**Background**

University labs and robot racing teams, who order from a catalogue, need a human-sized two-legged robot that runs. They use it for gait research on weekdays and on a running track at competitions. Walking platforms lack the leg torque and joint speed for this.

**Goals**

- 19 driven axes: five in each leg, four in each arm, one at the waist.
- In every running stride one foot takes 1.5 kN, with the knee bent 60 degrees.
- Each hip axis gives at least 200 N m at peak, and each ankle 50 N m.
- Without load, the hips reach 20 rad/s and the knees 12 rad/s.
- Either hand carries 3 kg with the upper arm hanging and the forearm level.
- At least 750 Wh on board, exchanged without opening the body.
- A stop on the body and one by radio, each cutting power to all axes.
- A lab can exchange a failed joint unit with hand tools.

**Constraints**

- Mass ready to run: 51.6 kg.
- It walks upright through a doorway 700 mm wide and 2,000 mm high.
- The axes run on 57.6 V nominal, to suit the labs' bench supplies.
- It carries a laser scanner of 65 x 65 x 60 mm (four M3 on 36 x 48 mm in its base, 6.5 W of heat) and a depth camera of 90 x 25 x 25 mm (two M3, 45 mm apart).
- It hangs from a gantry hook while it starts up. When power is cut it may sink to the ground, but must not damage itself.
- Dry halls and tracks, 5 to 35 °C.
- 150 a year. This is a premium product: torque for its mass comes before cost, but tooling must pay at this volume.

**Design reasoning**

**What a stride asks of the leg**

I start from 1.5 kN on one foot, three times the weight of 51.6 kg. For human proportions I take 400 mm each for thigh and shank. With the knee bent 60 degrees, it lies 400 x sin 30° = 200 mm off the line from hip to ankle, so it must hold 1,500 x 0.2 = 300 N m. I rate it at 360 N m, the hips and waist at 220 and the ankle at 59.

**Keeping the heavy drives high**

A knee drive on the knee's own axis is the simple layout. Such a drive comes to about 2.4 kg, and 400 mm below the hip it adds 2.4 x 0.4² = 0.38 kg m². Swinging the leg at 100 rad/s² would then cost 38 N m of the hip's 220. I put the drive on the hip pitch axis instead. A 35 mm crank and a 400 mm rod inside the thigh turn the shank as a parallelogram.

The price is width. Pitch drive and knee drive stand in line, so the leg's mid-plane lies 115 mm outboard of the roll axis. With the leg upright, landing loads the roll drive with 1,500 x 0.115 = 173 N m, within its 220.

The ankle drive sits in a drum 122 mm below the knee, and a 273 mm rod runs down behind the shank to the heel. At the ankle itself it would also make the foot bulky.

The waist drive can't stand between the two hip yaw drives. Their axes lie 87.5 mm from the middle and the drums are 108 mm across, so three would overlap. Spreading the hips to fit them would widen the stance further. The waist drive therefore stands in the torso's tub with its output downward, and the pelvis hangs on it.

**Two drums for nineteen axes**

Nine large drives (108 x 74 mm) serve waist, hips and knees. Ten small ones (81 x 54 mm) serve ankles and arms. Two sizes keep the spares few.

The large motor gives 16 N m at peak and 3,800 rpm. One planetary stage in this drum reaches 1 + 81/15 = 6.4, and would need 220/6.4 = 34 N m from the motor. A strain-wave gear of 50:1 would need 9,500 rpm at 20 rad/s. Two planetary stages in one 81-tooth ring give what I want:

- Hips and waist: 4 x 4 = 16, so 256 N m before losses and 24.9 rad/s.
- Knees: 6.4 x 4 = 25.6, so 410 N m and 15.5 rad/s.

The second stage has four pinions on pins at 27 mm radius. At 360 N m each pin takes 360/0.027/4 = 3.3 kN if they share evenly. The pins' ends stand out of the output and key it to the next link. The small drives use three stepped planets for 21:1, or 84 N m from a 4 N m motor.

Each output runs in a crossed roller bearing, which takes thrust and tilting in one row. Gears are case-hardened 16MnCr5. Every drive carries its driver board behind the motor, with encoders for both rotor and output, so it can be run on the bench before it goes in.

**The knee rod and the box round it**

At 117 degrees of bend the line between the rod's pins passes 35 x cos 57° = 19 mm from the knee's centre, and the axle's radius is 12.5 mm. A 16.5 mm bar centred on that line would reach to 10.8 mm and hit it. I shift the bar forward, so that it reaches only 4 mm behind the line. That leaves 2 mm for the shank's metal round the axle, and 0.6 mm of air.

The controller limits the rod to 15 kN. In the 16.5 x 20 mm bar that makes 45 MPa of tension and, from the 4.25 mm offset, 70 MPa of bending. It buckles at about π² x 71,000 x 7,490/400² = 33 kN. The eyes run on needle bearings of 44 kN static rating.

The thigh is a box of two milled 7075 halves, since rod, crank and shank must go in before it shuts. If a fifth of the landing force acts sideways, with the knee bent 60 degrees, it twists the thigh with 300 x 0.47 x sin 60° = 122 N m. I don't leave that to the friction of ten M3 screws: seven 4 mm dowels key the seams. The crank has a second bearing in the outer half, so the rod's pull is held on both sides.

**Body, arms and wiring**

Two 8 mm frames, 84 mm apart to take packs 80 mm thick, form the torso's box with three shelves, all of 6061. Two packs of 28.8 V and 15 Ah in series make 57.6 V and 864 Wh. They slide in from the left and latch behind the side cover. For racing, a clamped wire lies across each.

Cables outside the hips would wrap round a pitch axis that turns 325 degrees. The leg feeds therefore run through the 12 mm bores of the waist and hip drives, with loose lengths to take the twist. The arms' cables run mostly outside, in loops.

The scanner hangs by its base from an aluminium bridge, which takes its heat to a plate under the head.

At 150 robots a year I mill the 7075 links from solid, and print the covers and head frame in PA12. The elbow housings and forearms are hollow and curved, so they are investment cast in A356 and machined at the joints. I give the battery shell a mould: its halves are alike, so one mould makes 600 a year.

**Building and repairing it**

The yaw drives go into the pelvis, then the tub with its waist drive goes on top. Each leg is built downward, and its outer thigh closes it last. Torso, batteries, head and arms follow. With the outer thigh off and one plug drawn, eight screws free the leg from the thigh down, with its knee drive. A hip drive is slower to change, as its feed is threaded through the bore and the contacts must come out of their plug housing.

**Against the brief**

- *19 axes:* met, 2 x 5 + 2 x 4 + 1.
- *1.5 kN at 60 degrees:* met on torque, 360 N m against 300. Stride life is to be tested, and so is the heat of the knee and hip roll motors: in stance they give 300/25.6 = 12 and 173/16 = 11 N m, and they are rated at 4. Three times the rated torque makes nine times the heat, so its mean over a stride must be worked out first, and cooling added if that exceeds the rating.
- *Hips 200 N m, ankles 50 N m:* met by rating, 220 and 59. At the toe-down end the ankle linkage gives 0.92 of the crank's torque, and the motor still has 77 N m there before losses.
- *Speeds:* met, 23 rad/s at the hips and 14 at the knees.
- *3 kg in the hand:* met on torque and strength, and to be tried with 3 kg before release. The hand is a plain rubber knob without a grip, and a load would slip off it. So a 3 mm stainless plate sits on the wrist's stub, shut in by the knob, and a 60 mm snap hook from the box clips into its eye (the hook isn't in the model yet). A 3 mm pin in the forearm's end keeps the plate from turning: with the forearm rolled a quarter turn, the load's 29.4 x 0.036 = 1.1 N m puts 57 N on it. Beside the eye 30 mm² of steel carry 29.4 N, or 1 MPa. The load puts 29.4 x 0.26 = 7.7 N m on an elbow rated at 12; plate and hook, about 0.06 kg, add 0.15. The 4.1 N m left would hold 3.2 kg at 130 mm, more than the forearm would weigh if solid. With the arm straight out, load, plate and hook take 17.8 of the shoulder's 18 N m before the arm's own weight, so that is for short spells only. The plate stands 18 mm out below the ball, so for running it comes off, once the knob's one screw is out.
- *750 Wh:* met, 864. Changing packs needs no opening of the body, but the racing wires must be unclamped first.
- *Stops:* the button and the radio each open two contactors in series. To be tested.
- *Exchange with hand tools:* to be tested, the slow cases being the hips, the shoulder pitch drives inside the torso's box, and the waist, whose screws lie under the lowest battery shelf.
- *51.6 kg:* missed. I estimate 58.8 kg, 14 % over, mostly in the large drives' gears and bearings. The nine can't shed 7.2/9 = 0.8 kg each and keep their torque, as motor and bearings make up 0.95 kg of the 2.4 and over half of the rest would have to go. Before release the buyer must agree to 58.8 kg, and the stride tests must be run at three times that weight, 1.73 kN, which asks 346 of the knee's 360 N m and 199 of the hip roll's 220. With so little to spare, the robot must be weighed first.
- *Doorway:* met, 1,781 mm high and under 580 mm wide over the arm cables.
- *57.6 V:* met, 2 x 28.8 V. A lead for a bench supply has to be added.
- *Scanner and camera:* met, on their own screw patterns.
- *5 to 35 °C:* to be tested, above all on the scanner and the leg motors.
- *Gantry:* met, with two M8 eyes of 140 kg each in the top plate, whose four M4 screws share 577 N. The sling must be long enough to clear the head.
- *Sinking without damage:* to be tested. There are no brakes, and a land in the foot stops the shin just past its range. The knee has no stop: just past 117 degrees its rod meets the shank, so it needs one.
- *Volume and cost:* not costed. Whether the battery mould and the castings' dies pay must be worked out before release.

Two weak spots remain in the legs. Near the ends of its travel the knee's lever shortens: at 15 kN it gives 262 N m with the leg straight and 136 N m at 15 degrees of overextension. And 59 N m at the ankle holds 1.5 kN only within 39 mm of its axis, so the robot must land flat, on heel and toe pads at once, with the load's centre under the ankle, and can't push off hard from the toe. At 1.73 kN the 39 mm shrink to 34. Both spots stay open until a running gait is worked out within these limits. If none is found, the ankle needs a stronger drive, and the knee a longer crank and lever.

design.py (build123d, millimetres) builds the pieces and their assembly, and ends with product, the parts list, where each made piece names the folder of its shop programs. Its other words: bodies: what moves as one, the first standing still; joins: how the copies of a body hold; joints: a tree, each at 0 in the pose drawn; loops: pins that close a linkage; couples: gears, screws, belts and cables; cables: drawn only; order: each copy with the way it comes from, and how far; show: about six seconds of the product at work; yearly: how many are made in a year; spec: the ratings, loads, sizes and flows of such a product; drives: what moves each axis; tools: tool points with their payload; balances: it walks, flies, swims or balances; tolerances: datums, sizes and fits that matter, by piece. Part 1 of 5:

FILE: design.py
"""Running humanoid with 19 driven axes: five in each leg, four in each arm, one at the waist.

Links are drawn with x forward, y to the robot's left and z up, about their own joint.
Pieces of a drive are drawn about its axis z, with the output face at z = 0 and the motor toward +z.
"""
import math
from bisect import bisect
from collections import defaultdict
from functools import cache
from itertools import accumulate
from types import SimpleNamespace as Sizes

from build123d import *


# ---------------------------------------------------------------- axes
HIP_Y, HIP_DROP, HIP_AHEAD, LEG_OUT = 87.5, 174, 39.5, 115
THIGH, SHANK, ANKLE_HEIGHT = 400, 400, 70
CHEST_X, SHOULDER_Y, SHOULDER_Z, SHOULDER_TILT = 5.5, 155, 430, 25
ROLL_OUT, ROLL_DOWN = 56.5, 16.5
YAW_DROP, ELBOW_DROP, ELBOW_AHEAD = 134, 198, 18.5
FOREARM, KNOB_DROP = 280, 15
LEAN, WAIST_POSE, WAIST_RANGE = 3, 3, (-135, 135)
AXES = {
    "hip yaw": ((-25, 25), -5, -1), "hip roll": ((-25, 25), 0, 0), "hip pitch": ((-180, 145), -68, 27),
    "knee": ((-15, 117), 80, 52), "ankle": ((-50, 30), -15, 4),
    "shoulder pitch": ((-164, 164), 44, -28), "shoulder roll": ((-19, 178), 37, -17),
    "shoulder yaw": ((-74, 255), -27, 24), "elbow": ((-72, 150), 5, 4)}

# ---------------------------------------------------------------- fits and screws
LEAD, EDGE = 0.5, 0.3  # lead-in chamfers, large and small
SLIP, PRESS, BOND = 0.04, 0.02, 0.05  # on the diameter: pilot's play, interference, glue gap
TIGHT, SNUG = 0.03, 0.015  # interference of pressed pins and bushes, and bearing seats
SHUT_OFF = 3  # the lean of a moulded notch's edges, where cavity and core shut on each other
CLEAR = {2: 2.4, 2.5: 2.9, 3: 3.4, 4: 4.5, 5: 5.5, 6: 6.6}
COVER_CLEAR = 3.8  # for M3 in the long printed covers, whose length scatters
PITCH = {2: 0.4, 2.5: 0.45, 3: 0.5, 4: 0.7, 5: 0.8, 6: 1, 8: 1.25}
CAP_HEAD = {3: 5.5, 4: 7, 5: 8.5, 6: 10}  # ISO 4762
SUNK_HEAD = 2.24  # ISO 10642, times the thread
# Every screw that goes into metal is set with thread locker

# ---------------------------------------------------------------- drives: insides
# A large drive has two planetary stages in one ring: three wheels, then four pinions. A small one has three stepped planets.
LARGE = Sizes(
    name="Large", d=108, length=74, pilot=93.6, nose=0.5, mount=11, rim=68, wall=2, ring=8,
    tie=4, ties=8, tie_circle=101, tie_length=65, case_screw=(2, 12), dowel=(4, 20), dowel_out=5, front_dowels=4,
    spigot=35, spigot_h=2.5, bolt=6, bolt_circle=50, bolt_aside=28, planets=4, pin=10, pin_length=28, needle=1.5,
    bearing=(70, 90, 10), bearing_z=2.5, shoulder=2.5, retainer=2.6, retainer_step=1, retainer_screw=(4, 10), retainer_circle=(62, 8, 22.5),
    flange=3.5, gear_flange=2.5, gear_sleeve=90, module=1, pinion=27, annulus=81, shift=-0.2, pinion_w=10, fine_module=1, wheel_w=6,
    stator=92, air_gap=69, magnets=58, stack=22, winding=(3.3, 3.5), back_iron=3, rotor_bearing=(20, 32, 7), seat_z=40.5, core=14, hollow=12, mouth=13.5,
    board=86, boss_circle=64, phase_r=39, phase_pin=3, pad=(43, 70, 0.5), socket_r=33, contacts=4,
    wall_holes=(99.5, 5.5, 48), rotor_disc=(41, 56), output_disc=30, codes=((64, 1.28), (32, 1.28)))  # the discs' pole pairs and pole width
SMALL = Sizes(
    name="Small", d=81, length=54, pilot=69, nose=1, mount=8, rim=46, wall=1.5, ring=7,
    tie=3, ties=4, tie_circle=75, tie_length=45, case_screw=(2, 12), dowel=(3, 16), dowel_out=4, front_dowels=2,
    spigot=20, spigot_h=2, bolt=4, bolt_circle=32, bolt_aside=30, planets=3, pin=4, pin_length=32, needle=1,
    bearing=(50, 66, 8), bearing_z=2.5, shoulder=1.5, retainer=1.8, retainer_step=0, retainer_screw=(2.5, 8), retainer_circle=(43, 3, 30),
    flange=5, gear_flange=1.5, gear_sleeve=55.5, module=0.8, pinion=15, annulus=60, shift=0.4, pinion_w=6.5, fine_module=0.4, wheel_w=7.5,
    stator=68, air_gap=50, magnets=42, stack=12, winding=(3, 2.2), back_iron=3.5, rotor_bearing=(10, 15, 3), seat_z=33, core=2.5, mouth=2,
    board=64, boss_circle=44, phase_r=28.5, phase_pin=1.5, pad=(33, 48, 2), socket_r=23, contacts=2,
    wall_holes=(74.5, 4.2, 40), rotor_disc=(19.5, 34.5), output_disc=15.5, codes=((32, 1.5), (16, 1.28)))
GROOVES, GROOVE = (25, 47, 55), (3, 0.5)  # round the large drums
FLOAT, NIP, SPIGOT_H, STATOR_RIM, PIN_OUT = 0.2, 0.03, 1.5, 1.8, 4
BACKLASH, NEEDLE_PLAY, PIN_PLAY, DOWEL_PLAY, COLLAR = 0.06, 0.03, 0.02, 0.04, 1
STAGE_D, STAGE_T, STAGE_SPLINE, THRUST_T = 70, 4, (25.5, 27), 0.5  # the large drives' first carrier, and the washer behind its wheels
STAGE_PIN, RELIEF_R, RELIEF_W, RELIEF_DEPTH, RELIEF_ARC = 7, 26, 13, 2.5, 44  # its pins, and the pockets between them
CIRCLIP_T, CIRCLIP_BACK, CIRCLIP_LUG, CIRCLIP_GAP, CIRCLIP_EYE, CIRCLIP_GROOVE, CIRCLIP_LAND = 1.2, 3.2, 5.4, 6.6, 2.5, (33.7, 1.3), 2.6  # DIN 472, 32 x 1.2
PLATE, PLATE_T, POST, POST_CIRCLE, POST_SCREW_CIRCLE, WHEEL_ROOM = (22, 47), 2.5, 9, 36.7, 39, 31.2  # the small drives' carrier
COVER_FLANGE = 2.8  # of a small drive, whose stator stands out of the housing into it
WHEEL_SEAT, WHEEL_SEAT_L, WHEEL_SPLINE, STAGE_SEAT, STAGE_SEAT_L = 12.8, 1.6, (10.8, 12.3), 27.6, 1.5
KEY, KEY_IN, KEY_ANGLE = (3, 8), 1.5, 168  # the pin that clocks a stator
BOARD_T, BOARD_ROOM, PHASE_ANGLES, SOLDER_PORT = 1.6, 2.7, (90, 180, 270), 8
SOCKET_T, SOCKET_ANGLE, CONTACT_PITCH, SOCKET_REACH = 5.6, 45, 4, 5.2  # Datamate Mix-Tek pattern
TUBE, ROD = LARGE.core, 3  # what comes back through the sun to the output encoder, at the hips and at the knees
MAGNET_T, READ_GAP = 2, 1.3  # a code disc, and its way to the board: the chip and 0.4 of air
for s in (LARGE, SMALL):
    s.centres = s.module * (s.annulus - s.pinion) / 2
    s.planet_bore = s.pin + 2 * s.needle + NEEDLE_PLAY
    s.dowel_hole = round(s.dowel[0] + DOWEL_PLAY, 2)
    s.face = s.bearing[0] + 2 * s.shoulder
    s.bearing_end = s.bearing_z + s.bearing[2]
    s.gear_z = s.mount + s.flange
    s.case_z = s.gear_z + s.gear_flange
    s.retainer_z = s.bearing_end - s.retainer_step
    s.pinion_z = s.retainer_z + s.retainer + FLOAT
    s.wheel_z = s.pinion_z + s.pinion_w + (STAGE_T + 2 * FLOAT if s is LARGE else 0)
    s.plate_z = s.wheel_z + s.wheel_w + FLOAT
    s.teeth_end = s.plate_z - 0.1 if s is LARGE else s.wheel_z - 0.5
    s.sun_z, s.sun_end = s.wheel_z + (EDGE if s is LARGE else -0.5), s.plate_z + EDGE
    s.chamber = s.plate_z + THRUST_T
    s.dish_z = s.chamber if s is LARGE else s.plate_z + PLATE_T + 0.8
    s.pin_out = PIN_OUT if s is LARGE else s.pin_length - (s.plate_z + PLATE_T - FLOAT)
    s.stack_z = s.chamber + s.wall + 0.8 + s.winding[0]
    s.stack_end = s.stack_z + s.stack
    s.case_end = s.stack_end + FLOAT + SPIGOT_H if s is LARGE else s.rim - COVER_FLANGE
    s.seat_end = s.seat_z + 2 * s.rotor_bearing[2]
    s.boss_end = s.seat_end + (CIRCLIP_T + CIRCLIP_LAND if s is LARGE else 0)
    s.hub_z, s.hub_bore = math.ceil(s.boss_end + LEAD), s.rotor_bearing[0] - 1
    s.board_z = s.length - s.wall - BOARD_ROOM - BOARD_T
    s.magnet_z = s.board_z - READ_GAP - MAGNET_T
    s.shaft_end = s.magnet_z - 0.5
    s.socket = CONTACT_PITCH * s.contacts + 12
LARGE.pin_hole, SMALL.pin_hole = LARGE.pin + SLIP, SMALL.pin  # in the link on the output, for the planet pins' ends
PIN_POSITION = 0.02  # the zone for a large output's four pins, and for their holes
SECOND_SUN, STAGE_Z = LARGE.annulus - 2 * LARGE.pinion, LARGE.wheel_z - FLOAT - STAGE_T
STAGE_RATIO = 1 + LARGE.annulus / SECOND_SUN
HIP_DRIVE = Sizes(name="Hip", size=LARGE, sun=27, wheel=27, shift=0.2, first_pin=0, core=TUBE, bush=(16, 10))
KNEE_DRIVE = Sizes(name="Knee", size=LARGE, sun=15, wheel=33, shift=0.2, first_pin=60, core=ROD, bush=(6, 4))
SMALL_DRIVE = Sizes(name="Small", size=SMALL, sun=15, wheel=75, shift=0.4, core=SMALL.core, bush=(6, 3))
for g in (HIP_DRIVE, KNEE_DRIVE):
    g.ratio = STAGE_RATIO * (1 + LARGE.annulus / g.sun)  # 16 and 25.6
SMALL_DRIVE.ratio = 1 + SMALL_DRIVE.wheel / SMALL_DRIVE.sun * SMALL.annulus / SMALL.pinion  # 21
ADAPTER_END, ADAPTER_FLOOR, LEAD_NOTCH, ROD_FLOOR, PLUG_EAR = 86, 6, 7, 10, 5
KNEE_HOOD, KNEE_LEAD_Z = LARGE.socket_r + SOCKET_REACH + PLUG_EAR, ADAPTER_END - ADAPTER_FLOOR - 2.5
LEAD_FUSE, LEAD_FUSE_R = (24, 6.5, 5.8), 33  # the ankle's fuse lies on the knee drive's cover, behind the notch
CORE, CORE_ASIDE, WAIST_LEAD, ARM_LEAD, ANKLE_LEAD, BEND = 4, 2.2, 3, 5, 2.5, 3.05  # cables, and the radius of their bends by their diameter
LOOP_Z, SERVICE_LOOP = LARGE.length + 14, [(39, 100, 83), (39, 160, 80), (39, 220, 82), (39, 280, 87)]  # over a hip drive's cover: (r, angle, z)

# ---------------------------------------------------------------- pelvis and hips
PELVIS_D, PELVIS_SHELF, PELVIS_TOP, PELVIS_ROOF, CROWN_D = 119, -48, -8, -14, 104
YAW_FACE = -88
PELVIS_BOTTOM = YAW_FACE + LARGE.mount - LARGE.ring
PELVIS_PORT, PELVIS_PORTS, TROUGH_W, TROUGH_FLOOR, PELVIS_VAULT = 12, [(-43, -24), (-43, 24)], 18, -24, -30  # the leg feeds rise in troughs, well under the neck
FACE_SCREWS, RIM_SCREWS = [(-30, -70), (30, -70)], [(10, -56), (10, -74), (50, -56), (90, -56), (130, -56), (170, -56), (170, -74)]  # (y, z) and (angle, z)
LID_T, LID_POINTS = 2.5, [(x, y) for x in (-49.5, 49.5) for y in (-51.5, 51.5)]
SLEEVE_D, SLEEVE_RING, BRACKET_BACK = 118, 9, -68  # round the roll drive
RING_D, CRADLE_R, CRADLE_LIP, CRADLE_HEEL, CRADLE_TOE = 115, LARGE.d / 2 + LEAD, 5, -40, 12  # round the pitch drive
ROLL_FACE, CRADLE_FLOOR, SADDLE_T, SADDLE_STEP, CABLE_WAY = -26, 6, 22, 20, 10
BRACKET_T, BRACKET_ROOT, BRACKET_R, BRACKET_GRIP, BRACKET_WAY_X, BRACKET_WAY_Z = 10, 20, 11, 9.5, -44, 72.5
BRACKET_TOP, CRADLE_BACK, CRADLE_WAY = HIP_DROP + YAW_FACE, ROLL_FACE - HIP_AHEAD, CRADLE_R + CORE / 2

# ---------------------------------------------------------------- legs; outlines run round circles (x, z, radius), hollow ones negative
THIGH_IN, THIGH_WAIST, THIGH_OUT, THIGH_WALL = -30, -17, 30, 3
KNEE_FACE = THIGH_IN + LARGE.mount
PITCH_FACE = LEG_OUT + KNEE_FACE - ADAPTER_END
THIGH_RING = 6  # the inner half's floor, on the knee drive's flange
THIGH_OUTLINE = [(0, 0, 57), (-112, -130, -110), (-302, -283, -300), (0, -THIGH, 23), (22, -407, 18), (36, -392, 18)]
THIGH_HOLLOW = [(0, 0, CRADLE_R), (-112, -130, -116), (-302, -283, -306), (4, -366, 8), (40.5, -384, 8), (68.5, -34, -20)]
THIGH_FLANK = [(THIGH_IN, 60), (THIGH_IN, -72, 40), (THIGH_WAIST, -112, 40), (THIGH_WAIST, -290, 30), (THIGH_IN, -322, 30), (THIGH_IN, -440)]
KNEE_MOUTH = [(-40, -346), (48.5, -346, 8), (48.5, -370), (70, -370), (70, -440), (-40, -440)]
KNEE_POCKET, KNEE_POCKET_Y = [(36, -392, 14), (35, -370, 8), (22, -370, 8)], 26  # inside each cheek, ahead of its bearing
THIGH_SCREWS = [(51.6, z) for z in (-130, -205, -280)] + [(1, z) for z in (-140, -275)]
MOUTH_SCREW, MOUTH_GRIP = (51.4, -362), 19  # its seat lies over the knee's mouth, and leaves a wall there
THIGH_END_SCREWS = [(53, -36), (53, -60), (-17.4, -68.2), (-3.6, -339), MOUTH_SCREW]
THIGH_GRIP, SCALLOP, HORN_R = 16.5, 10, 0.5
THIGH_SEATS = {THIGH_GRIP: THIGH_SCREWS + THIGH_END_SCREWS[:-1], MOUTH_GRIP: [MOUTH_SCREW]}
THIGH_DOWEL, THIGH_DOWELS = (4, 12), [(52, -48), (52, -95), (-8.3, -85), (51.6, -312), (1, -175), (1, -240), (-1.3, -320)]  # they key both seams against the leg's twist
THIGH_POSITION = 0.04  # the zone for their holes
THIGH_PORTS = [(0, -61), (22, -337)]
VENT, VENTS = (3.4, 16), [(12 + 7 * k, -130) for k in range(5)]
CRANK, LEVER_ANGLE, ROD_EYE, PIN_EYE = 35, 60, 19, 17
ROD_PIN, ROD_BEARING, ROD_T, ROD_PIN_BORE = 20, 26, 20, 12  # HN2020
ROD_BAR, ROD_NECKS = (-4, 12.5), (14, 60)  # the bar's back and front edge, and their blends into the eyes
FORK, CRANK_D, CHEEK_SEAT, JOURNAL, JOURNAL_L, JOURNAL_BOSS = ROD_T / 2 + 0.3, 72, 1, 20, 12.5, 50
KNEE_BEARING, ANKLE_BEARING = (25, 32, 12), (12, 16, 10)  # HK2512 and BK1210
SHANK_HALF, SHIN_HALF, SHIN_EYE, DRUM_IN, DRUM_OUT = 16, 9, 15, -19, 13
KNEE_PLAY = 0.3  # along the axle, between the thrust washers and the cheeks
KNEE_GAP = SHANK_HALF + THRUST_T + KNEE_PLAY / 2
DRUM, DRUM_R, DRUM_POCKET = (-18, -122), 44.5, 39.5
COVER_H, COVER_R, COVER_WALL, COVER_FOOT = 13, 9, 2.5, 1.8
CAP_BORE, CAP_SKIRT, CAP_TOP, CAP_WALL, CAP_R, CAP_NOTCH = SMALL.d - 0.6, SMALL.rim - 8, SMALL.length + 14, 2, 6, 9  # the rubber cap on the drum's inboard end
DRUM_WEB, DRUM_PLAY, CRANK_HUB = 6, 0.3, 44  # the web ahead of the drive's nose, the room round that nose, and the hub that passes the web
ANKLE_FACE = DRUM_IN + SMALL.mount
ANKLE_ARM_Y = ANKLE_FACE + DRUM_WEB
ANKLE_CRANK, ANKLE_CRANK_T, HEEL_ANGLE, ANKLE_ROD, ANKLE_ROD_T, ANKLE_PIN, ANKLE_EYE = 28, 6, 162, 273, 8, 10, 9
ANKLE_JOURNAL, CRANK_WASHER_T = ANKLE_PIN - PRESS, 1.2  # f7, for a bush to ISO 3547 in an H7 eye
ANKLE_ROD_Y = ANKLE_ARM_Y + ANKLE_CRANK_T + FLOAT
CRANK_PIN_END = ANKLE_ROD_Y + ANKLE_ROD_T + FLOAT
FOOT_HALF, HEEL_R, SOLE_T, TOE, HEEL = 20, 16, 5, 188, -90
TOE_PAD, HEEL_PAD, TOE_R = 120, -50, 22
FOOT_SLOT, FOOT_SLOT_R, FOOT_RAMP = -22, 55, 39  # the floor between the cheeks, and the radius and slope on which it rises round the shank's eye
LAND_SLOPE, LAND_START = 33, 8  # the land that the shin meets 3 degrees past the toe-up end of the range, and how far along the shin it begins
FOOT_BOTTOM, FOOT_FORK = SOLE_T - ANKLE_HEIGHT, SHIN_HALF + THRUST_T + 0.05

# ---------------------------------------------------------------- torso; x is measured from CHEST_X
TORSO_D, TORSO_W, TORSO_R = 128, 204, 12
TUB_BOTTOM, TUB_TOP, TUB_WALL, TUB_R, NECK_D, NECK_PAD = 18, 90, 3.5, 6, 115, 26
FRAME_TOP, TORSO_TOP, FRAME_T, SKIN = 454, 462, 8, 3
BAY, SHELF_T, BAY_PITCH = 84, 10, 126.5  # between the frames
FRAME_W, FRAME_X, FRAME_OUT = TORSO_W - 2 * SKIN, (BAY + FRAME_T) / 2, BAY / 2 + FRAME_T
SHELVES = [TUB_TOP + k * BAY_PITCH for k in range(3)]
POCKET_FLOOR, POCKET_R = 2, 6.3  # the pockets that lighten frames and shelves, each (middle, middle, width, length)
FRAME_POCKETS = [(0, 99.5, 124, 13), (73.5, 151.5, 25, 67), (0, 217, 144, 18), (78.5, 248.5, 35, 39), (53.5, 278, 65, 14), (63.5, 313.5, 21, 29), (0, 350.5, 144, 23), (81, 392.5, 30, 55)]
SHELF_POCKETS = [(0, 0, 78, 36), (32, -51, 14, 46), (32, 51, 14, 46)]
TOP_POCKETS = [(82, -26, 30, 28), (82, 26, 30, 28), (0, -31, 80, 18)]  # under the top plate, beside the brake resistor
DECK_HOLE, DECK_POINTS = 6.6, [(x, y) for x in (-28, 28) for y in (-92, 92)]
SHELF_SCREW_Y, TOP_SCREW_Y, SIDE_SCREW_Z, BAIL_Z = (-80, 80), (-62, 62), (104, 148, 192, 277, 449.5), (170, 299)
PANEL_W, PANEL_POINTS, BACK_DEPTH = 176, [(y, z) for y in (-80, 80) for z in (112, 322, 444)], 71
BATTERY, BATTERY_WALL, DOCK_POINTS = (80, 186, 116), 2, [(-15, -90), (15, -90)]
DRAFT, WELL, WELL_Z, LAMP, BLADES = 0.6, (30, 8, 26), (-31, 31), (24, 6), (20, 8)
TONGUE, BARB, GRIP_X, NOSE, PLUG_Z = (25, 13), 1.3, 24, (16, 6, 5), 10
BAIL_D, BAIL_GAP, BAIL_LENGTH, CLAMP_GAP = 3, 12, 124, 0.5
COMPUTER, COMPUTER_Z, COMPUTER_POINTS = (146, 102, 15), (144.5, 247.5), [(u, v) for u in (-68, 68) for v in (-46, 46)]
POWER_BOARD, POWER_Z, POWER_POINTS, STANDOFF = (130, 76), 366, [(u, v) for u in (-60, 60) for v in (-33, 33)], 3
PLUGS = {  # (y, z) on the power board
    "left leg": (62, 347), "right leg": (-62, 347), "waist": (62, 366), "battery": (-62, 366), "left arm": (62, 385), "right arm": (-62, 385),
    "left shoulder": (48, 401), "right shoulder": (-48, 401), "contactors": (-28, 401), "coils": (-7.8, 401), "fans": (4.5, 401), "inertial unit": (15, 401),
    "head": (30.5, 401), "upper computer": (0, 331), "lower computer": (44, 331), "radio": (-30, 331), "stop": (-48, 331)}
CONTACTOR, CONTACTOR_FOOT, CONTACTOR_X, CONTACTOR_POINTS, STUD_Y = (39, 50), 4, (-21, 21), [(0, -24), (0, 24)], 9
WIRE_Z = 433  # where the leads from the board's upper plugs turn in through the frame
RESISTOR, RESISTOR_FOOT, RESISTOR_POINTS = (40, 120, 8), 3.8, [(x, y) for x in (-14, 14) for y in (-55, 55)]
FUSE, FUSE_AT, FUSE_POINTS = (14, 26, 16), (31, -20), [(0, -17), (0, 17)]  # the brake resistor's, in its holder
FAN, FAN_T, FAN_PITCH, FAN_AT = 30, 10, 24, [(-2.5, 435.5), (28.5, 435.5)]  # between the power plugs
IMU_AT, IMU_POINTS = (0, 278), [(-15, 0), (15, 0)]
PORT, PORT_Z, PORT_POINTS, RADIO_PORT = (62, 48, 12), 48, [(-24, 0), (24, 0)], 17
STOP_AT, STOP_D = (-68, 58), 16
EYE_Y, HEAD_POINTS = 84, [(x, y) for x in (-16, 14) for y in (-38, 38)]
HANDLE_AT, HANDLE_D, HANDLE_L, HANDLE_T, HANDLE_SCREW_X = (-86, 477), 28, 90, 10, (-56, -38)
HEAD_AT, HEAD_TILT, HEAD_LONG, HEAD_WIDE, HEAD_WALL, TRAY_T = (44, 0, 674), 10, 81, 62, 2.5, 4
SCANNER, SCANNER_X, SCANNER_Z, SCANNER_PORT, SCANNER_POINTS = (65, 35), -15, 2, 46, [(x, y) for x in (-18, 18) for y in (-24, 24)]  # the base of a Livox Mid-360
BRIDGE_T, BRIDGE_SPAN, BRIDGE_W, BRIDGE_PAD, BRIDGE_TOE, BRIDGE_POINTS = 3, 72, 30, (46, 58), 51, [(x, y) for x in (-7, 7) for y in (-47, 47)]
HEAD_PLATE_T, HEAD_PLATE_EDGE = 2, [(-9, 70), (-3, 44), (15, 26)]
CAMERA_AT, CAMERA_TILT, CAMERA_POINTS = (40, 0, 8), -45, [(0, -22.5), (0, 22.5)]
CAP_POINTS = [(-66, 0), (-15, -55.5), (-15, 55.5)]
FACE_LOOP = [(84, 47, 663), (83, 49, 630), (83, 46, 596), (84, 31, 561), (85, 0, 545)]
NECK_ARCH = [(81, 5, 551), (56, 5, 570), (25, 7, 579), (-6, 18, 553), (-28, 29, 504), (-43, 33, 464)]
LOOP_D, ARCH_D, LEG_D = 20, 19, 16
NECK_LEG = [(26, 8, 577), (35, 25, 545), (39, 33, 500), (39, 35, 464)]

# ---------------------------------------------------------------- arms
SHOULDER_FACE, SHOULDER_PLATE_T, SHOULDER_PLATE_TOP, SHOULDER_RIB = -52, 8, 44.5, (10, 40, 17)
RIB_SCREWS, RIB_DOWELS, RIB_DOWEL = [(-56, 25), (-66, 36), (-85, 36)], [(-56, 39), (-95, 36)], THIGH_DOWEL
STEM_D, STEM_END, STEM_SEAT = 44, 6, -4
YOKE_FACE, YOKE_T, YOKE_W, CUP_D, CUP_TOP = 31.5, 14, 44, 86, -76
TUBE_D, TUBE_BORE, TUBE_L, TUBE_FLOOR, TUBE_SCREW_Z, TUBE_PORT_Z, SOCKET_L = 50, 45, 76, 5, -68, -34, 16
ELBOW_FACE, HUB_T, HUB_RECESS, ELBOW_PORT = 20, 5, 44, (2, -132)
UPPER_ARM_ROWS = [(76, -26, 26, -26, 26, 2, 0), (100, -26, 26, -26, 23, 2.1, 0), (130, -25, 29, -26, 18, 2.4, 0),
                  (160, -24, 38, -26, 17, 3, 0), (180, -22, 50, -26, 16, 3.5, 0), (198, -21, 56, -26, 16, 3.5, 0)]
FOREARM_ROWS = [(-38, -38, 40, -18, 35, 4, 0), (8, -36, 41, -18, 35, 4, 0), (50, -18, 42, -18, 34, 3.6, 0), (120, -4, 41, -18, 25, 2.6, 0),
                (200, 1, 38, -17, 18, 2.2, 0), (260, 1, 37, -17, 17, 2, 0)]
KNOB_D, KNOB_BORE, WRIST, STUB_D, STUB_END = 58, 29.3, 260, 30, 290
KNOB_WEB, KNOB_SLEEVE, WASHER_T = 6, 8, 1.6
CARRY_T, CARRY_R, CARRY_DROP, CARRY_RIM, CARRY_HOLE = 3, 21, 36, 11, 12  # the plate behind the knob; its eye lies clear below the ball
WRIST_PIN, WRIST_PIN_DROP = KEY, 18.5  # it keys that plate to the forearm's end, below the stub
GROMMETS = {  # hole and wall
    "Drive": (LARGE.mouth, LARGE.wall), "Pelvis": (PELVIS_PORT, TROUGH_FLOOR - PELVIS_VAULT), "Thigh": (8, THIGH_WAIST + THIGH_WALL - THIGH_IN), "Tub": (6, TUB_WALL),
    "Shoulder": (7, TORSO_TOP - FRAME_TOP), "Arm": (9, (TUBE_D - TUBE_BORE) / 2), "Elbow": (9, 10.5), "Hip": (CABLE_WAY, LARGE.ring - 1), "Shelf": (DECK_HOLE, SHELF_T)}


# ---------------------------------------------------------------- shared features
X, Y, Z = Vector(1, 0, 0), Vector(0, 1, 0), Vector(0, 0, 1)
UP = (Align.CENTER, Align.CENTER, Align.MIN)
DOWN = (Align.CENTER, Align.CENTER, Align.MAX)


def polar(d, count, start=0.0):
    """Points spread evenly on a circle."""
    return [spoke(d / 2, start + 360 * k / count) for k in range(count)]


def spoke(r, angle, centre=(0, 0)):
    return centre[0] + r * math.cos(math.radians(angle)), centre[1] + r * math.sin(math.radians(angle))


def outline(corners, plane=Plane.XY):
    """A face from corners (u, v), or (u, v, radius) where they are rounded."""
    with BuildSketch(plane, mode=Mode.PRIVATE) as sketch:
        points = [c[:2] for c in corners]
        turn = sum(a[0] * b[1] - a[1] * b[0] for a, b in zip(points, points[1:] + points[:1]))
        Polygon(*points[::1 if turn > 0 else -1], align=None)
        for u, v, radius in (c for c in corners if len(c) > 2):
            fillet(sketch.vertices().sort_by_distance((u, v, 0))[0], radius)
    return sketch.sketch


def half_section(*corners):
    """The half section of a turned piece from corners (diameter, z), or (diameter, z, chamfer)."""
    plain, points = [Vector(c[0] / 2, c[1]) for c in corners], []
    for k, (corner, at) in enumerate(zip(corners, plain)):
        near = (plain[k - 1], plain[(k + 1) % len(plain)])
        points += [at + (p - at).normalized() * corner[2] for p in near] if len(corner) > 2 else [at]
    return outline([(p.X, p.Y) for p in points], Plane.XZ)


def annulus(bore, d, z0, z1, edge=0.0):
    """The half section of a plain ring."""
    return half_section(*[(u, z, edge) if edge and u else (u, z) for u, z in ((bore, z0), (d, z0), (d, z1), (bore, z1))])


def holes(plane, points, d, depth, mouth=0.0, point=False, counterbore=None):
    """Cutters for holes that go in against the plane's normal; mouth is a 45 degree lead-in or countersink."""
    wide, deep = counterbore or (d + 2 * mouth, 0)
    corners = [(0, 0), (wide, 0), (wide, -deep), (d + 2 * mouth, -deep), (d, -deep - mouth), (d, -depth), (0, -depth - 0.18 * d * point)]
    with BuildPart(mode=Mode.PRIVATE) as cutter:
        revolve(half_section(*dict.fromkeys(corners)), Axis.Z)
    return [cutter.part.moved(plane.location * Pos(*p)) for p in points]


def tapped(plane, points, m, depth):
    """Cutters for blind threads, with the tap drill's run-on under them."""
    core, end = m - PITCH[m], depth + 3 * PITCH[m]
    with BuildPart(mode=Mode.PRIVATE) as cutter:
        revolve(half_section((0, 0), (m, 0), (m, -depth), (core, -depth), (core, -end), (0, -end - 0.18 * core)), Axis.Z)
    return [cutter.part.moved(plane.location * Pos(*p)) for p in points]


def countersunk(plane, points, m, depth):
    return holes(plane, points, CLEAR[m], depth, mouth=(SUNK_HEAD * m - CLEAR[m]) / 2)


def cut(*cutters):
    for cutter in cutters:
        add(cutter, mode=Mode.SUBTRACT)


def top(z, at=Location()):
    """The plane at z that faces +z of a frame; under() faces -z."""
    return Plane(at * Pos(0, 0, z))


def under(z, at=Location()):
    return Plane(at * Pos(0, 0, z) * Rot(180, 0, 0))


def tie_points(s):
    return polar(s.tie_circle, s.ties, 180 / s.ties)


def bolt_points(s):
    return [p for aside in (s.bolt_aside, -s.bolt_aside) for p in polar(s.bolt_circle, s.planets, aside)]


def pin_points(s):
    return polar(2 * s.centres, s.planets)


def wheel_points(g):
    return polar(LARGE.module * (g.sun + g.wheel), 3, g.first_pin)


def retainer_points(s):
    return polar(*s.retainer_circle)


def dowel_points(s, front):
    count = s.front_dowels if front else 2
    return polar(s.tie_circle, count, 180 / count)


def case_points(s):
    """The screws at each end that hold a drive together when it is off the robot."""
    return polar(s.tie_circle + LEAD, 2)


def wall_points(s):
    """The holes that lighten a motor housing's wall: a full circle of them, but for its screws, its dowels and the stator's pin."""
    circle, d, count = s.wall_holes
    taken = [*tie_points(s), *dowel_points(s, True), *dowel_points(s, False), *case_points(s), spoke(circle / 2, KEY_ANGLE)]
    return [p for p in polar(circle, count) if all(math.dist(p, q) > d for q in taken)]


def board_points(s):
    return polar(s.boss_circle, 3)


def phase_points(s):
    return [spoke(s.phase_r, angle) for angle in PHASE_ANGLES]


def socket_places(s, z=0):
    """A drive's two sockets are wired alike: the chain comes in at one and goes on from the other."""
    return [Rot(0, 0, side * SOCKET_ANGLE) * Pos(s.socket_r, 0, z) for side in (-1, 1)]


def socket_pins(s):
    """Holes (x, y, diameter) for the power contacts and the data pair."""
    data = CONTACT_PITCH * s.contacts / 2
    return [(0, 1 - data + CONTACT_PITCH * k, 1.7) for k in range(s.contacts)] + [(x, data, 0.8) for x in (-1, 1)]


def key_place(s):
    """The tip of the stator's pin, with z pointing outward."""
    return Rot(0, 0, KEY_ANGLE) * Pos(s.stator / 2 - KEY_IN, 0, s.stack_z + KEY[0]) * Rot(0, 90, 0)


POSTS, POST_SCREWS = polar(POST_CIRCLE, 3, 60), polar(POST_SCREW_CIRCLE, 3, 60)


def output_seat(s, at, depth, through=False):
    """Cutters for the face that lies on a drive's output: its pilot bore and its dowel holes, blind or right through."""
    return holes(top(0, at), [(0, 0)], s.spigot, depth, LEAD) + holes(top(0, at), pin_points(s), s.pin_hole, depth if through else PIN_OUT + 1, EDGE, point=not through)


def flange_holes(s, face, thick, front):
    """Cutters for the tie screws and the dowels that pass a flange of a drive's case."""
    return holes(face, tie_points(s), CLEAR[s.tie], thick) + holes(face, dowel_points(s, front), s.dowel_hole, thick)


def gear_face(module, count, shift, thinner=BACKLASH, addendum=1.0, dedendum=1.25):
    """Involute teeth of 20 degrees, one of them on +x."""
    pitch, angle = module * count / 2, math.radians(20)
    base, tip, root = pitch * math.cos(angle), pitch + module * (addendum + shift), pitch - module * (dedendum - shift)
    half = (module * (math.pi / 2 + 2 * shift * math.tan(angle)) - thinner) / (2 * pitch) + math.tan(angle) - angle
    first, arcs = max(base, root), 2 if count < 20 else 1
    radii = [first + (tip - first) * (k / (2 * arcs)) ** 1.5 for k in range(2 * arcs + 1)]
    flank = [(r, math.degrees(half - math.tan(math.acos(base / r)) + math.acos(base / r))) for r in radii]
    edges, foot = [], flank[0][1]
    for middle in (360 * k / count for k in range(count)):
        for side in (-1, 1):
            points = [spoke(r, middle + side * a) for r, a in flank]
            edges += [Edge.make_three_point_arc(*points[k:k + 3]) for k in range(0, 2 * arcs, 2)]
            if root < base:
                edges.append(Edge.make_line(spoke(root, middle + side * foot), points[0]))
        edges.append(Edge.make_three_point_arc(*[spoke(tip, middle + side * flank[-1][1]) for side in (-1, 0, 1)]))
        edges.append(Edge.make_three_point_arc(*[spoke(root, middle + a) for a in (foot, 180 / count, 360 / count - foot)]))
    return Face(Wire(edges))


def belt(circles, plane=Plane.XY):
    """A face whose edge runs anticlockwise round circles (u, v, radius), tangent to each; a negative radius is a hollow."""
    runs = []
    for (u0, v0, r0), (u1, v1, r1) in zip(circles, circles[1:] + circles[:1]):
        out = math.degrees(math.atan2(v1 - v0, u1 - u0) - math.acos((r0 - r1) / math.hypot(u1 - u0, v1 - v0)))
        runs.append((spoke(r0, out, (u0, v0)), spoke(r1, out, (u1, v1)), spoke(1, out + 90)))
    edges = []
    for (start, end, heading), following in zip(runs, runs[1:] + runs[:1]):
        edges += [Edge.make_line(start, end), Edge.make_tangent_arc(end, heading, following[0])]
    return plane * Face(Wire(edges))


def flank(y):
    """The plane at y on which side views (x, z) are drawn."""
    return Plane.XZ.offset(-y)


def bulkhead(x):
    """The plane at x on which front views (y, z) are drawn."""
    return Plane.YZ.offset(x)


def from_y(y, points, way):
    """The plane at y that faces +y or -y, and points (x, z) on it."""
    return Plane((0, y, 0), X, Y * way), [(x, -way * z) for x, z in points]


def from_x(x, points, way):
    return Plane((x, 0, 0), Y, X * way), [(y, way * z) for y, z in points]


def seat(origin, into, across, hand=1):
    """A drive's frame in a link: the middle of its output face, the way to its motor, and its x. hand = -1 is the right side."""
    return Plane(*[(v[0], hand * v[1], v[2]) for v in map(tuple, (origin, across, into))]).location


def front_mount(s, at, thick=None):
    """Cutters for a ring round a drive's nose: pilot bore, threads for the tie screws, and holes for the dowels that take its torque."""
    face, thick = top(s.mount, at), thick or s.ring
    return holes(face, [(0, 0)], s.pilot, thick, EDGE) + holes(face, tie_points(s), s.tie, thick) + holes(face, dowel_points(s, True), s.dowel_hole, thick)


def rear_mount(s, at, thick=None):
    """The same round its cover."""
    face, thick = under(s.rim, at), thick or s.ring
    return (holes(face, [(0, 0)], s.pilot, min(thick, s.length - s.rim + 2), EDGE) + holes(face, tie_points(s), s.tie, thick)
            + holes(face, dowel_points(s, False), s.dowel_hole, thick))


def disc(d, z0, z1, at=Location()):
    return Solid.make_cylinder(d / 2, z1 - z0, top(z0, at))


def other_hand(shape):
    with BuildPart() as part:
        add(shape)
        mirror(about=Plane.XZ, mode=Mode.REPLACE)
    return part.part


# Each drive's frame in the link that holds it, and in the link that it turns.
WAIST_SEATS = ((0, 0, 0), Z, -X), ((0, 0, 0), Z, X)
SEATS = {
    "hip yaw": (((0, HIP_Y, YAW_FACE), Z, -X), ((0, 0, BRACKET_TOP), Z, X)),
    "hip roll": (((ROLL_FACE, 0, 0), -X, Z), ((CRADLE_BACK, 0, 0), -X, Y)),
    "hip pitch": (((0, PITCH_FACE, 0), -Y, -X), ((0, PITCH_FACE - LEG_OUT, 0), -Y, -Z)),
    "knee": (((0, KNEE_FACE, 0), -Y, -Z), ((0, KNEE_FACE, 0), -Y, Z - X)),
    "ankle": (((DRUM[0], ANKLE_FACE, DRUM[1]), -Y, Z), ((0, ANKLE_FACE, 0), -Y, -X)),
    "shoulder pitch": (((0, SHOULDER_FACE, 0), -Y, Z), ((0, SHOULDER_FACE, 0), -Y, Z)),
    "shoulder roll": (((YOKE_FACE - CHEST_X, ROLL_OUT, -ROLL_DOWN), -X, Z), ((YOKE_FACE, 0, 0), -X, -Z)),
    "shoulder yaw": (((0, 0, -YAW_DROP), Z, -X), ((0, 0, 0), Z, X)),
    "elbow": (((ELBOW_AHEAD, ELBOW_FACE, -ELBOW_DROP), -Y, Z), ((0, ELBOW_FACE, 0), -Y, X))}
HELD, TURNED = ({axis: seat(*pair[k]) for axis, pair in SEATS.items()} for k in (0, 1))


# ---------------------------------------------------------------- sculpted bodies
def cross_section(x, y0, y1, z0, z1, n, mid, slope, side):
    """The outline across X at x: y0 to y1 wide at height mid, z0 to z1 high. n: 2 an ellipse, 3 full, 6 nearly square; (above, below) if they differ. Both halves lean in from mid by slope, the draft."""
    y, half, edges = (y0 + y1) / 2, (y1 - y0) / 2, []
    for high, power in zip((z1 - mid, z0 - mid), n if isinstance(n, tuple) else (n, n)):
        if abs(high) < 1e-6:
            edges.append(Edge.make_line((x, y1, mid), (x, y0, mid)))
            continue
        lean = min(slope * abs(high), 0.6 * half)
        turns = [k * math.pi / 400 for k in range(401)]
        rise = [abs(math.sin(t)) ** (2 / power) if 0 < k < 400 else 0 for k, t in enumerate(turns)]
        fine = [Vector(x, y + (half - lean * r) * math.copysign(abs(math.cos(t)) ** (2 / power), math.cos(t)), mid + high * r) for t, r in zip(turns, rise)]
        run = [0, *accumulate((b - a).length for a, b in zip(fine, fine[1:]))]
        spots = [(bisect(run, s := run[-1] * k / 12) - 1, s) for k in range(1, 12)]
        points = [fine[0], *(fine[i] + (fine[i + 1] - fine[i]) * ((s - run[i]) / (run[i + 1] - run[i])) for i, s in spots), fine[-1]]
        ways = [Vector(0, -lean, way * high).normalized() * (run[-1] / 12) for way in (1, -1)]
        edges.append(Edge.make_spline(points, ways, parameters=list(range(13)), scale=False))
    return Wire([edges[side < 0], Edge.make_line((x, y0, mid), (x, y1, mid))] if side else edges)


def rounded(s, depth, how):
    """Rows that close the end s over depth: a "dome", a barrel about "y" or "z" (which narrows at its tip, for draft), or "flat" with an edge of that radius."""
    x, y0, y1, z0, z1, n, mid = s
    y, out = (y0 + y1) / 2, []
    for f in (0.12, 0.2, 0.3, 0.4, 0.5, 0.6, 0.7, 0.8, 0.87, 0.93, 0.97, 0.99, 1):
        fy, fz = {"dome": (f, f), "y": (1, f), "z": (f, 1 - (1 - f) ** 4 * 1.3), "flat": (1, 1)}[how]
        edge = abs(depth) * (1 - f) * (how == "flat")
        out.append((x + depth * (1 - math.sqrt(1 - f * f)), y + (y0 - y) * fy + edge, y + (y1 - y) * fy - edge, mid + (z0 - mid) * fz + edge, mid + (z1 - mid) * fz - edge, n, mid))
    return out


def even(rows):
    """Rows at even steps, on curves that pass through the given ones and never overshoot them: a loft through uneven sections bulges."""
    flat = [(*r[:5], *(r[5] if isinstance(r[5], tuple) else (r[5], r[5])), r[6]) for r in rows]
    steps = [math.hypot(b[0] - a[0], max(abs(v - u) for u, v in zip(a[1:5], b[1:5]))) for a, b in zip(flat, flat[1:])]
    rates = [[(v - u) / h for u, v in zip(a, b)] for a, b, h in zip(flat, flat[1:], steps)]
    slopes = [rates[0], *([2 * p * q / (p + q) if p * q > 0 else 0 for p, q in zip(a, b)] for a, b in zip(rates, rates[1:])), rates[-1]]
    out, count = [], min(max(round(sum(steps) / 15), 20), 40)
    for i in range(count):
        s, k = i * sum(steps) / (count - 1), 0
        while k < len(steps) - 1 and s > steps[k]:
            s, k = s - steps[k], k + 1
        t, h = s / steps[k], steps[k]
        r = [(1 + 2 * t) * (1 - t) ** 2 * a + t * (1 - t) ** 2 * h * p + t * t * (3 - 2 * t) * b + t * t * (t - 1) * h * q for a, b, p, q in zip(flat[k], flat[k + 1], slopes[k], slopes[k + 1])]
        out.append((*r[:5], (r[5], r[6]), r[7]))
    return out


def laid(rows, wall, start, end, past):
    rows = [(*r[:5], r[5] if len(r) > 5 else 2.5, r[6] if len(r) > 6 else (r[3] + r[4]) / 2) for r in rows]
    if wall:
        slope = lambda k, i: (rows[min(k + 1, len(rows) - 1)][i] - rows[max(k - 1, 0)][i]) / (rows[min(k + 1, len(rows) - 1)][0] - rows[max(k - 1, 0)][0])
        rows = [(r[0], *(r[i] + wall * math.hypot(1, slope(k, i)) * (1 if i % 2 else -1) for i in range(1, 5)), *r[5:]) for k, r in enumerate(rows)]
    for way, how in ((1, start), (-1, end)):
        first, rest = (rows[0], rows[1:]) if way > 0 else (rows[-1], rows[-2::-1])
        first = (first[0] + way * (wall if how else -past * bool(wall)), *first[1:])
        rows = ((rounded(first, way * max(how[0] - wall, 1), how[1]) if how else [first]) + rest)[::way]
    return even(rows)


def sculpted(rows, wall=0.0, start=None, end=None, side=0, past=1.0, draft=1.5, at=Plane.XY):
    """A smooth solid along X through rows (x, y0, y1, z0, z1, n, mid); n and mid may be left off; mid = z0 (a flat bottom) is for solid bodies with square or dome ends only.
    start, end: (depth, "dome", "y", "z" or "flat") closes that end inside the first or last x, round or with an edge radius, and the next row lies further in than depth; None cuts it square and leaves it open.
    With wall: the room inside, which runs past an open end. side: 1 or -1 gives only what lies above or below mid; a room then reaches 1 past it, so that a half shell is the one less the other. at: where X, Y and Z lie."""
    rows = [(*r[:6], r[6] - side * bool(wall)) for r in laid(rows, wall, start, end, past)]
    near = [(rows[max(k - 1, 0)], rows[min(k + 1, len(rows) - 1)]) for k in range(len(rows))]
    steep = [min(math.hypot(1, max(abs(b[1] - a[1]), abs(b[2] - a[2])) / (b[0] - a[0])), 4) for a, b in near]
    return Solid.make_loft([at * cross_section(*r, math.tan(math.radians(draft)) * s, side) for r, s in zip(rows, steep)])


# ---------------------------------------------------------------- drives, made pieces
def bearing_housing(s):
    """The drive's nose: pilots in the link, and holds the output bearing against a lip."""
    seat, lip = s.bearing[1], s.bearing[1] - 2 * s.shoulder
    with BuildPart() as part:
        revolve(half_section((lip, s.nose, EDGE), (s.pilot - SLIP, s.nose, LEAD), (s.pilot - SLIP, s.mount), (s.d, s.mount, LEAD),
                             (s.d, s.gear_z, EDGE), (seat, s.gear_z, LEAD), (seat, s.bearing_z), (lip, s.bearing_z)), Axis.Z)
        cut(flange_holes(s, under(s.mount), s.flange, True), countersunk(under(s.mount), case_points(s), s.case_screw[0], s.flange))
    return part.part


def ring_gear(s):
    """Case-hardened, and dowelled between the two housings. Its front spigot is ground to suit the output bearing's width, and nips the outer ring."""
    seat, front, teeth_z = s.bearing[1], s.bearing_end - NIP, s.pinion_z + EDGE
    bore, mouth = s.module * (s.annulus - 2 * (0.85 - s.shift)) - 1, seat - 2 * s.shoulder + 2 * FLOAT
    with BuildPart() as part:
        revolve(half_section((mouth, front), (seat - SLIP, front, EDGE), (seat - SLIP, s.gear_z), (s.d, s.gear_z, EDGE),
                             (s.d, s.case_z, EDGE), (s.stator - SLIP, s.case_z), (s.stator - SLIP, s.case_z + 1.2, EDGE),
                             (s.gear_sleeve, s.case_z + 1.2), (s.gear_sleeve, s.teeth_end, EDGE), (bore, s.teeth_end), (bore, teeth_z),
                             (mouth, teeth_z)), Axis.Z)
        extrude(ring_teeth(s), s.teeth_end, dir=(0, 0, 1), mode=Mode.SUBTRACT)
        cut(flange_holes(s, top(s.case_z), s.gear_flange, True), holes(top(s.case_z), case_points(s), CLEAR[s.case_screw[0]], s.gear_flange))
    return part.part


def ring_teeth(s):
    return gear_face(s.module, s.annulus, s.shift, -BACKLASH, 1.2, 0.85)


def motor_housing(s):
    """Gear chamber in front, stator seat behind, and between them a wall with the rotor's bearing boss; in a small drive it is dished over the carrier plate.
    The bearings go in with retaining compound, as their fit eases when the boss is warm; a circlip locks the large ones."""
    seat, floor, (m, reach), (dowel, long) = s.rotor_bearing[1], s.chamber + s.wall, s.case_screw, s.dowel
    boss, dish, ledge = seat + 2.5 * s.wall, PLATE[1] + 1, s.stator - 2 * STATOR_RIM
    behind = [(dish + 2 * s.wall, floor), (dish + 2 * s.wall, s.dish_z + s.wall)] if s is SMALL else []
    ahead = [(dish, s.dish_z), (dish, s.chamber)] if s is SMALL else []
    with BuildPart() as part:
        revolve(half_section((s.stator, s.case_z, EDGE), (s.d, s.case_z, LEAD), (s.d, s.case_end, LEAD), (s.stator, s.case_end, EDGE),
                             (s.stator, s.stack_z), (ledge, s.stack_z), (ledge, floor), *behind, (boss, s.dish_z + s.wall), (boss, s.boss_end),
                             (seat - SNUG, s.boss_end, EDGE), (seat - SNUG, s.seat_z), (seat - 2, s.seat_z), (seat - 2, s.dish_z), *ahead,
                             (s.stator, s.chamber)), Axis.Z)
        if s is LARGE:
            revolve(annulus(seat - 1, CIRCLIP_GROOVE[0], s.boss_end - CIRCLIP_LAND - CIRCLIP_GROOVE[1], s.boss_end - CIRCLIP_LAND), Axis.Z, mode=Mode.SUBTRACT)
            for z in GROOVES:
                revolve(annulus(s.d - 2 * GROOVE[1], s.d + 1, z, z + GROOVE[0]), Axis.Z, mode=Mode.SUBTRACT)
        cut(holes(top(s.case_end), tie_points(s), CLEAR[s.tie], s.case_end - s.case_z), disc(KEY[0] - TIGHT, 0, 2 * KEY[1], key_place(s)),
            holes(top(s.case_end), wall_points(s), s.wall_holes[1], s.case_end - s.case_z))
        for face, front, passed in ((under(s.case_z), True, s.case_z - s.mount), (top(s.case_end), False, s.rim - s.case_end)):
            cut(holes(face, dowel_points(s, front), dowel - TIGHT, long - s.dowel_out - passed + LEAD, EDGE, point=True),
                tapped(face, case_points(s), m, reach - passed + 1))
    return part.part

def drive_cover(s, side_entry=False):
    """Carries the driver board and takes its heat through a soft pad. The stator's pins are soldered through three ports once it is on.
    A large one has a spigot in the stator's seat; a small one is recessed over the stator's end, and its two dowels locate it."""
    ceiling, room, ledge = s.length - s.wall, s.pilot - 2 * s.wall, s.stator - 2 * STATOR_RIM
    mouth = [(room, s.case_end), (ledge, s.case_end), (ledge, s.stack_end + FLOAT)] if ledge > room else [(room, s.stack_end + FLOAT)]
    spigot = [(s.stator - SLIP, s.stack_end + FLOAT, EDGE), (s.stator - SLIP, s.case_end)]
    recess = [(s.stator + FLOAT, s.stack_end + FLOAT), (s.stator + FLOAT, s.case_end, EDGE)]
    with BuildPart() as part:
        revolve(half_section((0, ceiling), (room, ceiling), *mouth, *(spigot if s is LARGE else recess),
                             (s.d, s.case_end, LEAD), (s.d, s.rim, LEAD), (s.pilot - SLIP, s.rim), (s.pilot - SLIP, s.length, 1), (0, s.length)), Axis.Z)
        add(holes(top(ceiling), board_points(s), 5.5, BOARD_ROOM))
        cut(holes(top(s.length), board_points(s), 2.5, s.length - s.board_z), holes(top(s.length), phase_points(s), SOLDER_PORT, s.wall),
            flange_holes(s, top(s.rim), s.rim - s.case_end, False), countersunk(top(s.rim), case_points(s), s.case_screw[0], s.rim - s.case_end))
        with BuildSketch(top(s.length)):
            with Locations(*socket_places(s)):
                if side_entry:
                    with Locations((10 - SOCKET_T / 2 - 1.5, 0)):
                        RectangleRounded(20, s.socket + 1.4, 3.2)
                else:
                    RectangleRounded(SOCKET_T + 1.4, s.socket + 1.4, 3.2)
            if s is LARGE and not side_entry:
                Circle(s.mouth / 2)
        extrude(amount=s.rim - s.length if side_entry else -s.wall, mode=Mode.SUBTRACT)
    return part.part


def carrier(s):
    """Planet carrier and output flange. The planet pins stand out of its face as dowels. Its back lies under the bearing's."""
    seat, back, bore, (m, reach) = s.bearing[0] + SNUG, s.retainer_z - FLOAT, s.core + BOND, s.retainer_screw
    with BuildPart() as part:
        revolve(half_section((s.mouth, -s.spigot_h, 1), (s.spigot - SLIP, -s.spigot_h, LEAD), (s.spigot - SLIP, 0), (s.face, 0, LEAD),
                             (s.face, s.bearing_z), (seat, s.bearing_z), (seat, back, EDGE), (bore, back, EDGE), (bore, 0), (s.mouth, 0)), Axis.Z)
        if s is SMALL:
            add(holes(top(s.plate_z), POSTS, POST, s.plate_z - back))
            cut(holes(top(s.plate_z), pin_points(s), WHEEL_ROOM, s.plate_z - s.teeth_end))  # the posts are scalloped only where the wheels pass
            cut(tapped(top(s.plate_z), POST_SCREWS, 3, 7))
        cut(holes(top(back), pin_points(s), s.pin - TIGHT, back, EDGE), holes(top(back), bolt_points(s), s.bolt, back),
            tapped(top(back), retainer_points(s), m, reach - s.retainer + 0.9) if s is SMALL else holes(top(back), retainer_points(s), m, back))
    return part.part


def retaining_ring(s):
    """Hardened and ground. Its screws clamp the output bearing's inner ring, and the pinions and their needles run against its back. The large one is stepped into that ring."""
    face = top(s.retainer_z + s.retainer)
    with BuildPart() as part:
        revolve(annulus(18, s.face + 1, s.bearing_end, s.retainer_z + s.retainer), Axis.Z)
        if s.retainer_step:
            revolve(annulus(18, s.bearing[0] - LEAD, s.retainer_z, s.bearing_end), Axis.Z)
        cut(holes(face, pin_points(s), s.pin + FLOAT, s.retainer), countersunk(face, retainer_points(s), s.retainer_screw[0], s.retainer))
        if s is SMALL:
            cut(holes(face, POSTS, POST + LEAD, s.retainer))
    return part.part


def spline_hole(module, teeth, shift, sizes):
    """The hole that is pressed on a gear's teeth where they are turned down to a spline; sizes are its bore and the spline's diameter."""
    with BuildSketch(mode=Mode.PRIVATE) as spline:
        add(gear_face(module, teeth, shift, BACKLASH - PRESS))
        Circle((sizes[1] + FLOAT) / 2, mode=Mode.INTERSECT)
        Circle(sizes[0] / 2)
    return spline.face()


def stage_spline(): return spline_hole(LARGE.module, SECOND_SUN, -LARGE.shift, STAGE_SPLINE)
def wheel_spline(): return spline_hole(SMALL.module, SMALL.pinion, SMALL.shift, WHEEL_SPLINE)


def first_carrier(g):
    """Its three pins are in one with it. Each carries a ground race for its wheel's needles."""
    with BuildPart() as part:
        revolve(annulus(0, STAGE_D, 0, STAGE_T), Axis.Z)
        with Locations(*[(*p, STAGE_T) for p in wheel_points(g)]):
            Cylinder((STAGE_PIN - BOND) / 2, LARGE.wheel_w, align=UP)
        chamfer(part.edges().group_by(Axis.Z)[-1], EDGE)
        extrude(stage_spline(), STAGE_T, dir=(0, 0, 1), mode=Mode.SUBTRACT)
        cut(holes(under(0), [(0, 0)], STAGE_SEAT, STAGE_SEAT_L, FLOAT))
        with BuildSketch(top(STAGE_T)):
            with PolarLocations(0, 3, g.first_pin + 60):
                SlotArc(Edge.make_circle(RELIEF_R, start_angle=-RELIEF_ARC / 2, end_angle=RELIEF_ARC / 2), RELIEF_W)
        extrude(amount=-RELIEF_DEPTH, mode=Mode.SUBTRACT)
    return part.part


def splined_gear(face, bore, width, end, seat, seat_length, spline):
    """Beyond its width the gear's teeth are turned down to a ground seat, and then to a spline."""
    step = width + seat_length - 0.1
    with BuildPart() as part:
        extrude(face, end, dir=(0, 0, 1))
        revolve(half_section((seat, width), (2 * seat, width), (2 * seat, end), (spline - 2 * EDGE, end), (spline, end - EDGE),
                             (spline, step), (seat, step - EDGE)), Axis.Z, mode=Mode.SUBTRACT)
        cut(holes(top(end), [(0, 0)], bore, end, FLOAT))
    return part.part


def make_large_second_sun():
    """Pressed into the carrier plate. The two float round the cable tube, so that the planets share the load."""
    s = LARGE
    return splined_gear(gear_face(s.module, SECOND_SUN, -s.shift), TUBE + FLOAT, s.pinion_w + FLOAT, s.pinion_w + STAGE_T, STAGE_SEAT + TIGHT, STAGE_SEAT_L, STAGE_SPLINE[1])


def make_small_carrier_plate():
    """Hardened and ground, as the planets' second thrust face."""
    s = SMALL
    with BuildPart() as part:
        revolve(annulus(*PLATE, s.plate_z, s.plate_z + PLATE_T), Axis.Z)
        face = top(s.plate_z + PLATE_T)
        cut(holes(face, pin_points(s), s.pin + PIN_PLAY, PLATE_T), countersunk(face, POST_SCREWS, 3, PLATE_T))
    return part.part


def large_planet(teeth, width):
    with BuildPart() as part:
        extrude(gear_face(LARGE.module, teeth, LARGE.shift), width, dir=(0, 0, 1))
        cut(holes(top(width), [(0, 0)], LARGE.planet_bore, width, FLOAT))
    return part.part


def make_small_planet_pinion():
    s = SMALL
    return splined_gear(gear_face(s.module, s.pinion, s.shift), s.planet_bore, s.pinion_w, s.pinion_w + s.wheel_w, WHEEL_SEAT + TIGHT, WHEEL_SEAT_L, WHEEL_SPLINE[1])


def make_small_planet_wheel():
    """Pressed on its pinion. It has five teeth to each spline and is hobbed on a splined arbor, so it is in time on any of them; six holes save weight."""
    s, g = SMALL, SMALL_DRIVE
    with BuildPart() as part:
        extrude(gear_face(s.fine_module, g.wheel, -g.shift), s.wheel_w, dir=(0, 0, 1))
        cut(holes(under(0), [(0, 0)], WHEEL_SEAT, WHEEL_SEAT_L, EDGE))
        extrude(wheel_spline(), s.wheel_w, dir=(0, 0, 1), mode=Mode.SUBTRACT)
        hub, rim = WHEEL_SEAT + 4.5, s.fine_module * g.wheel - 5.5
        cut(holes(under(0), polar((hub + rim) / 2, 6), round(rim - hub) / 2, s.wheel_w))
    return part.part


def sun_neck(g):
    return min(round(g.size.fine_module * (g.sun - 2.5 + 2 * g.shift) - 0.15, 1), g.size.rotor_bearing[0])
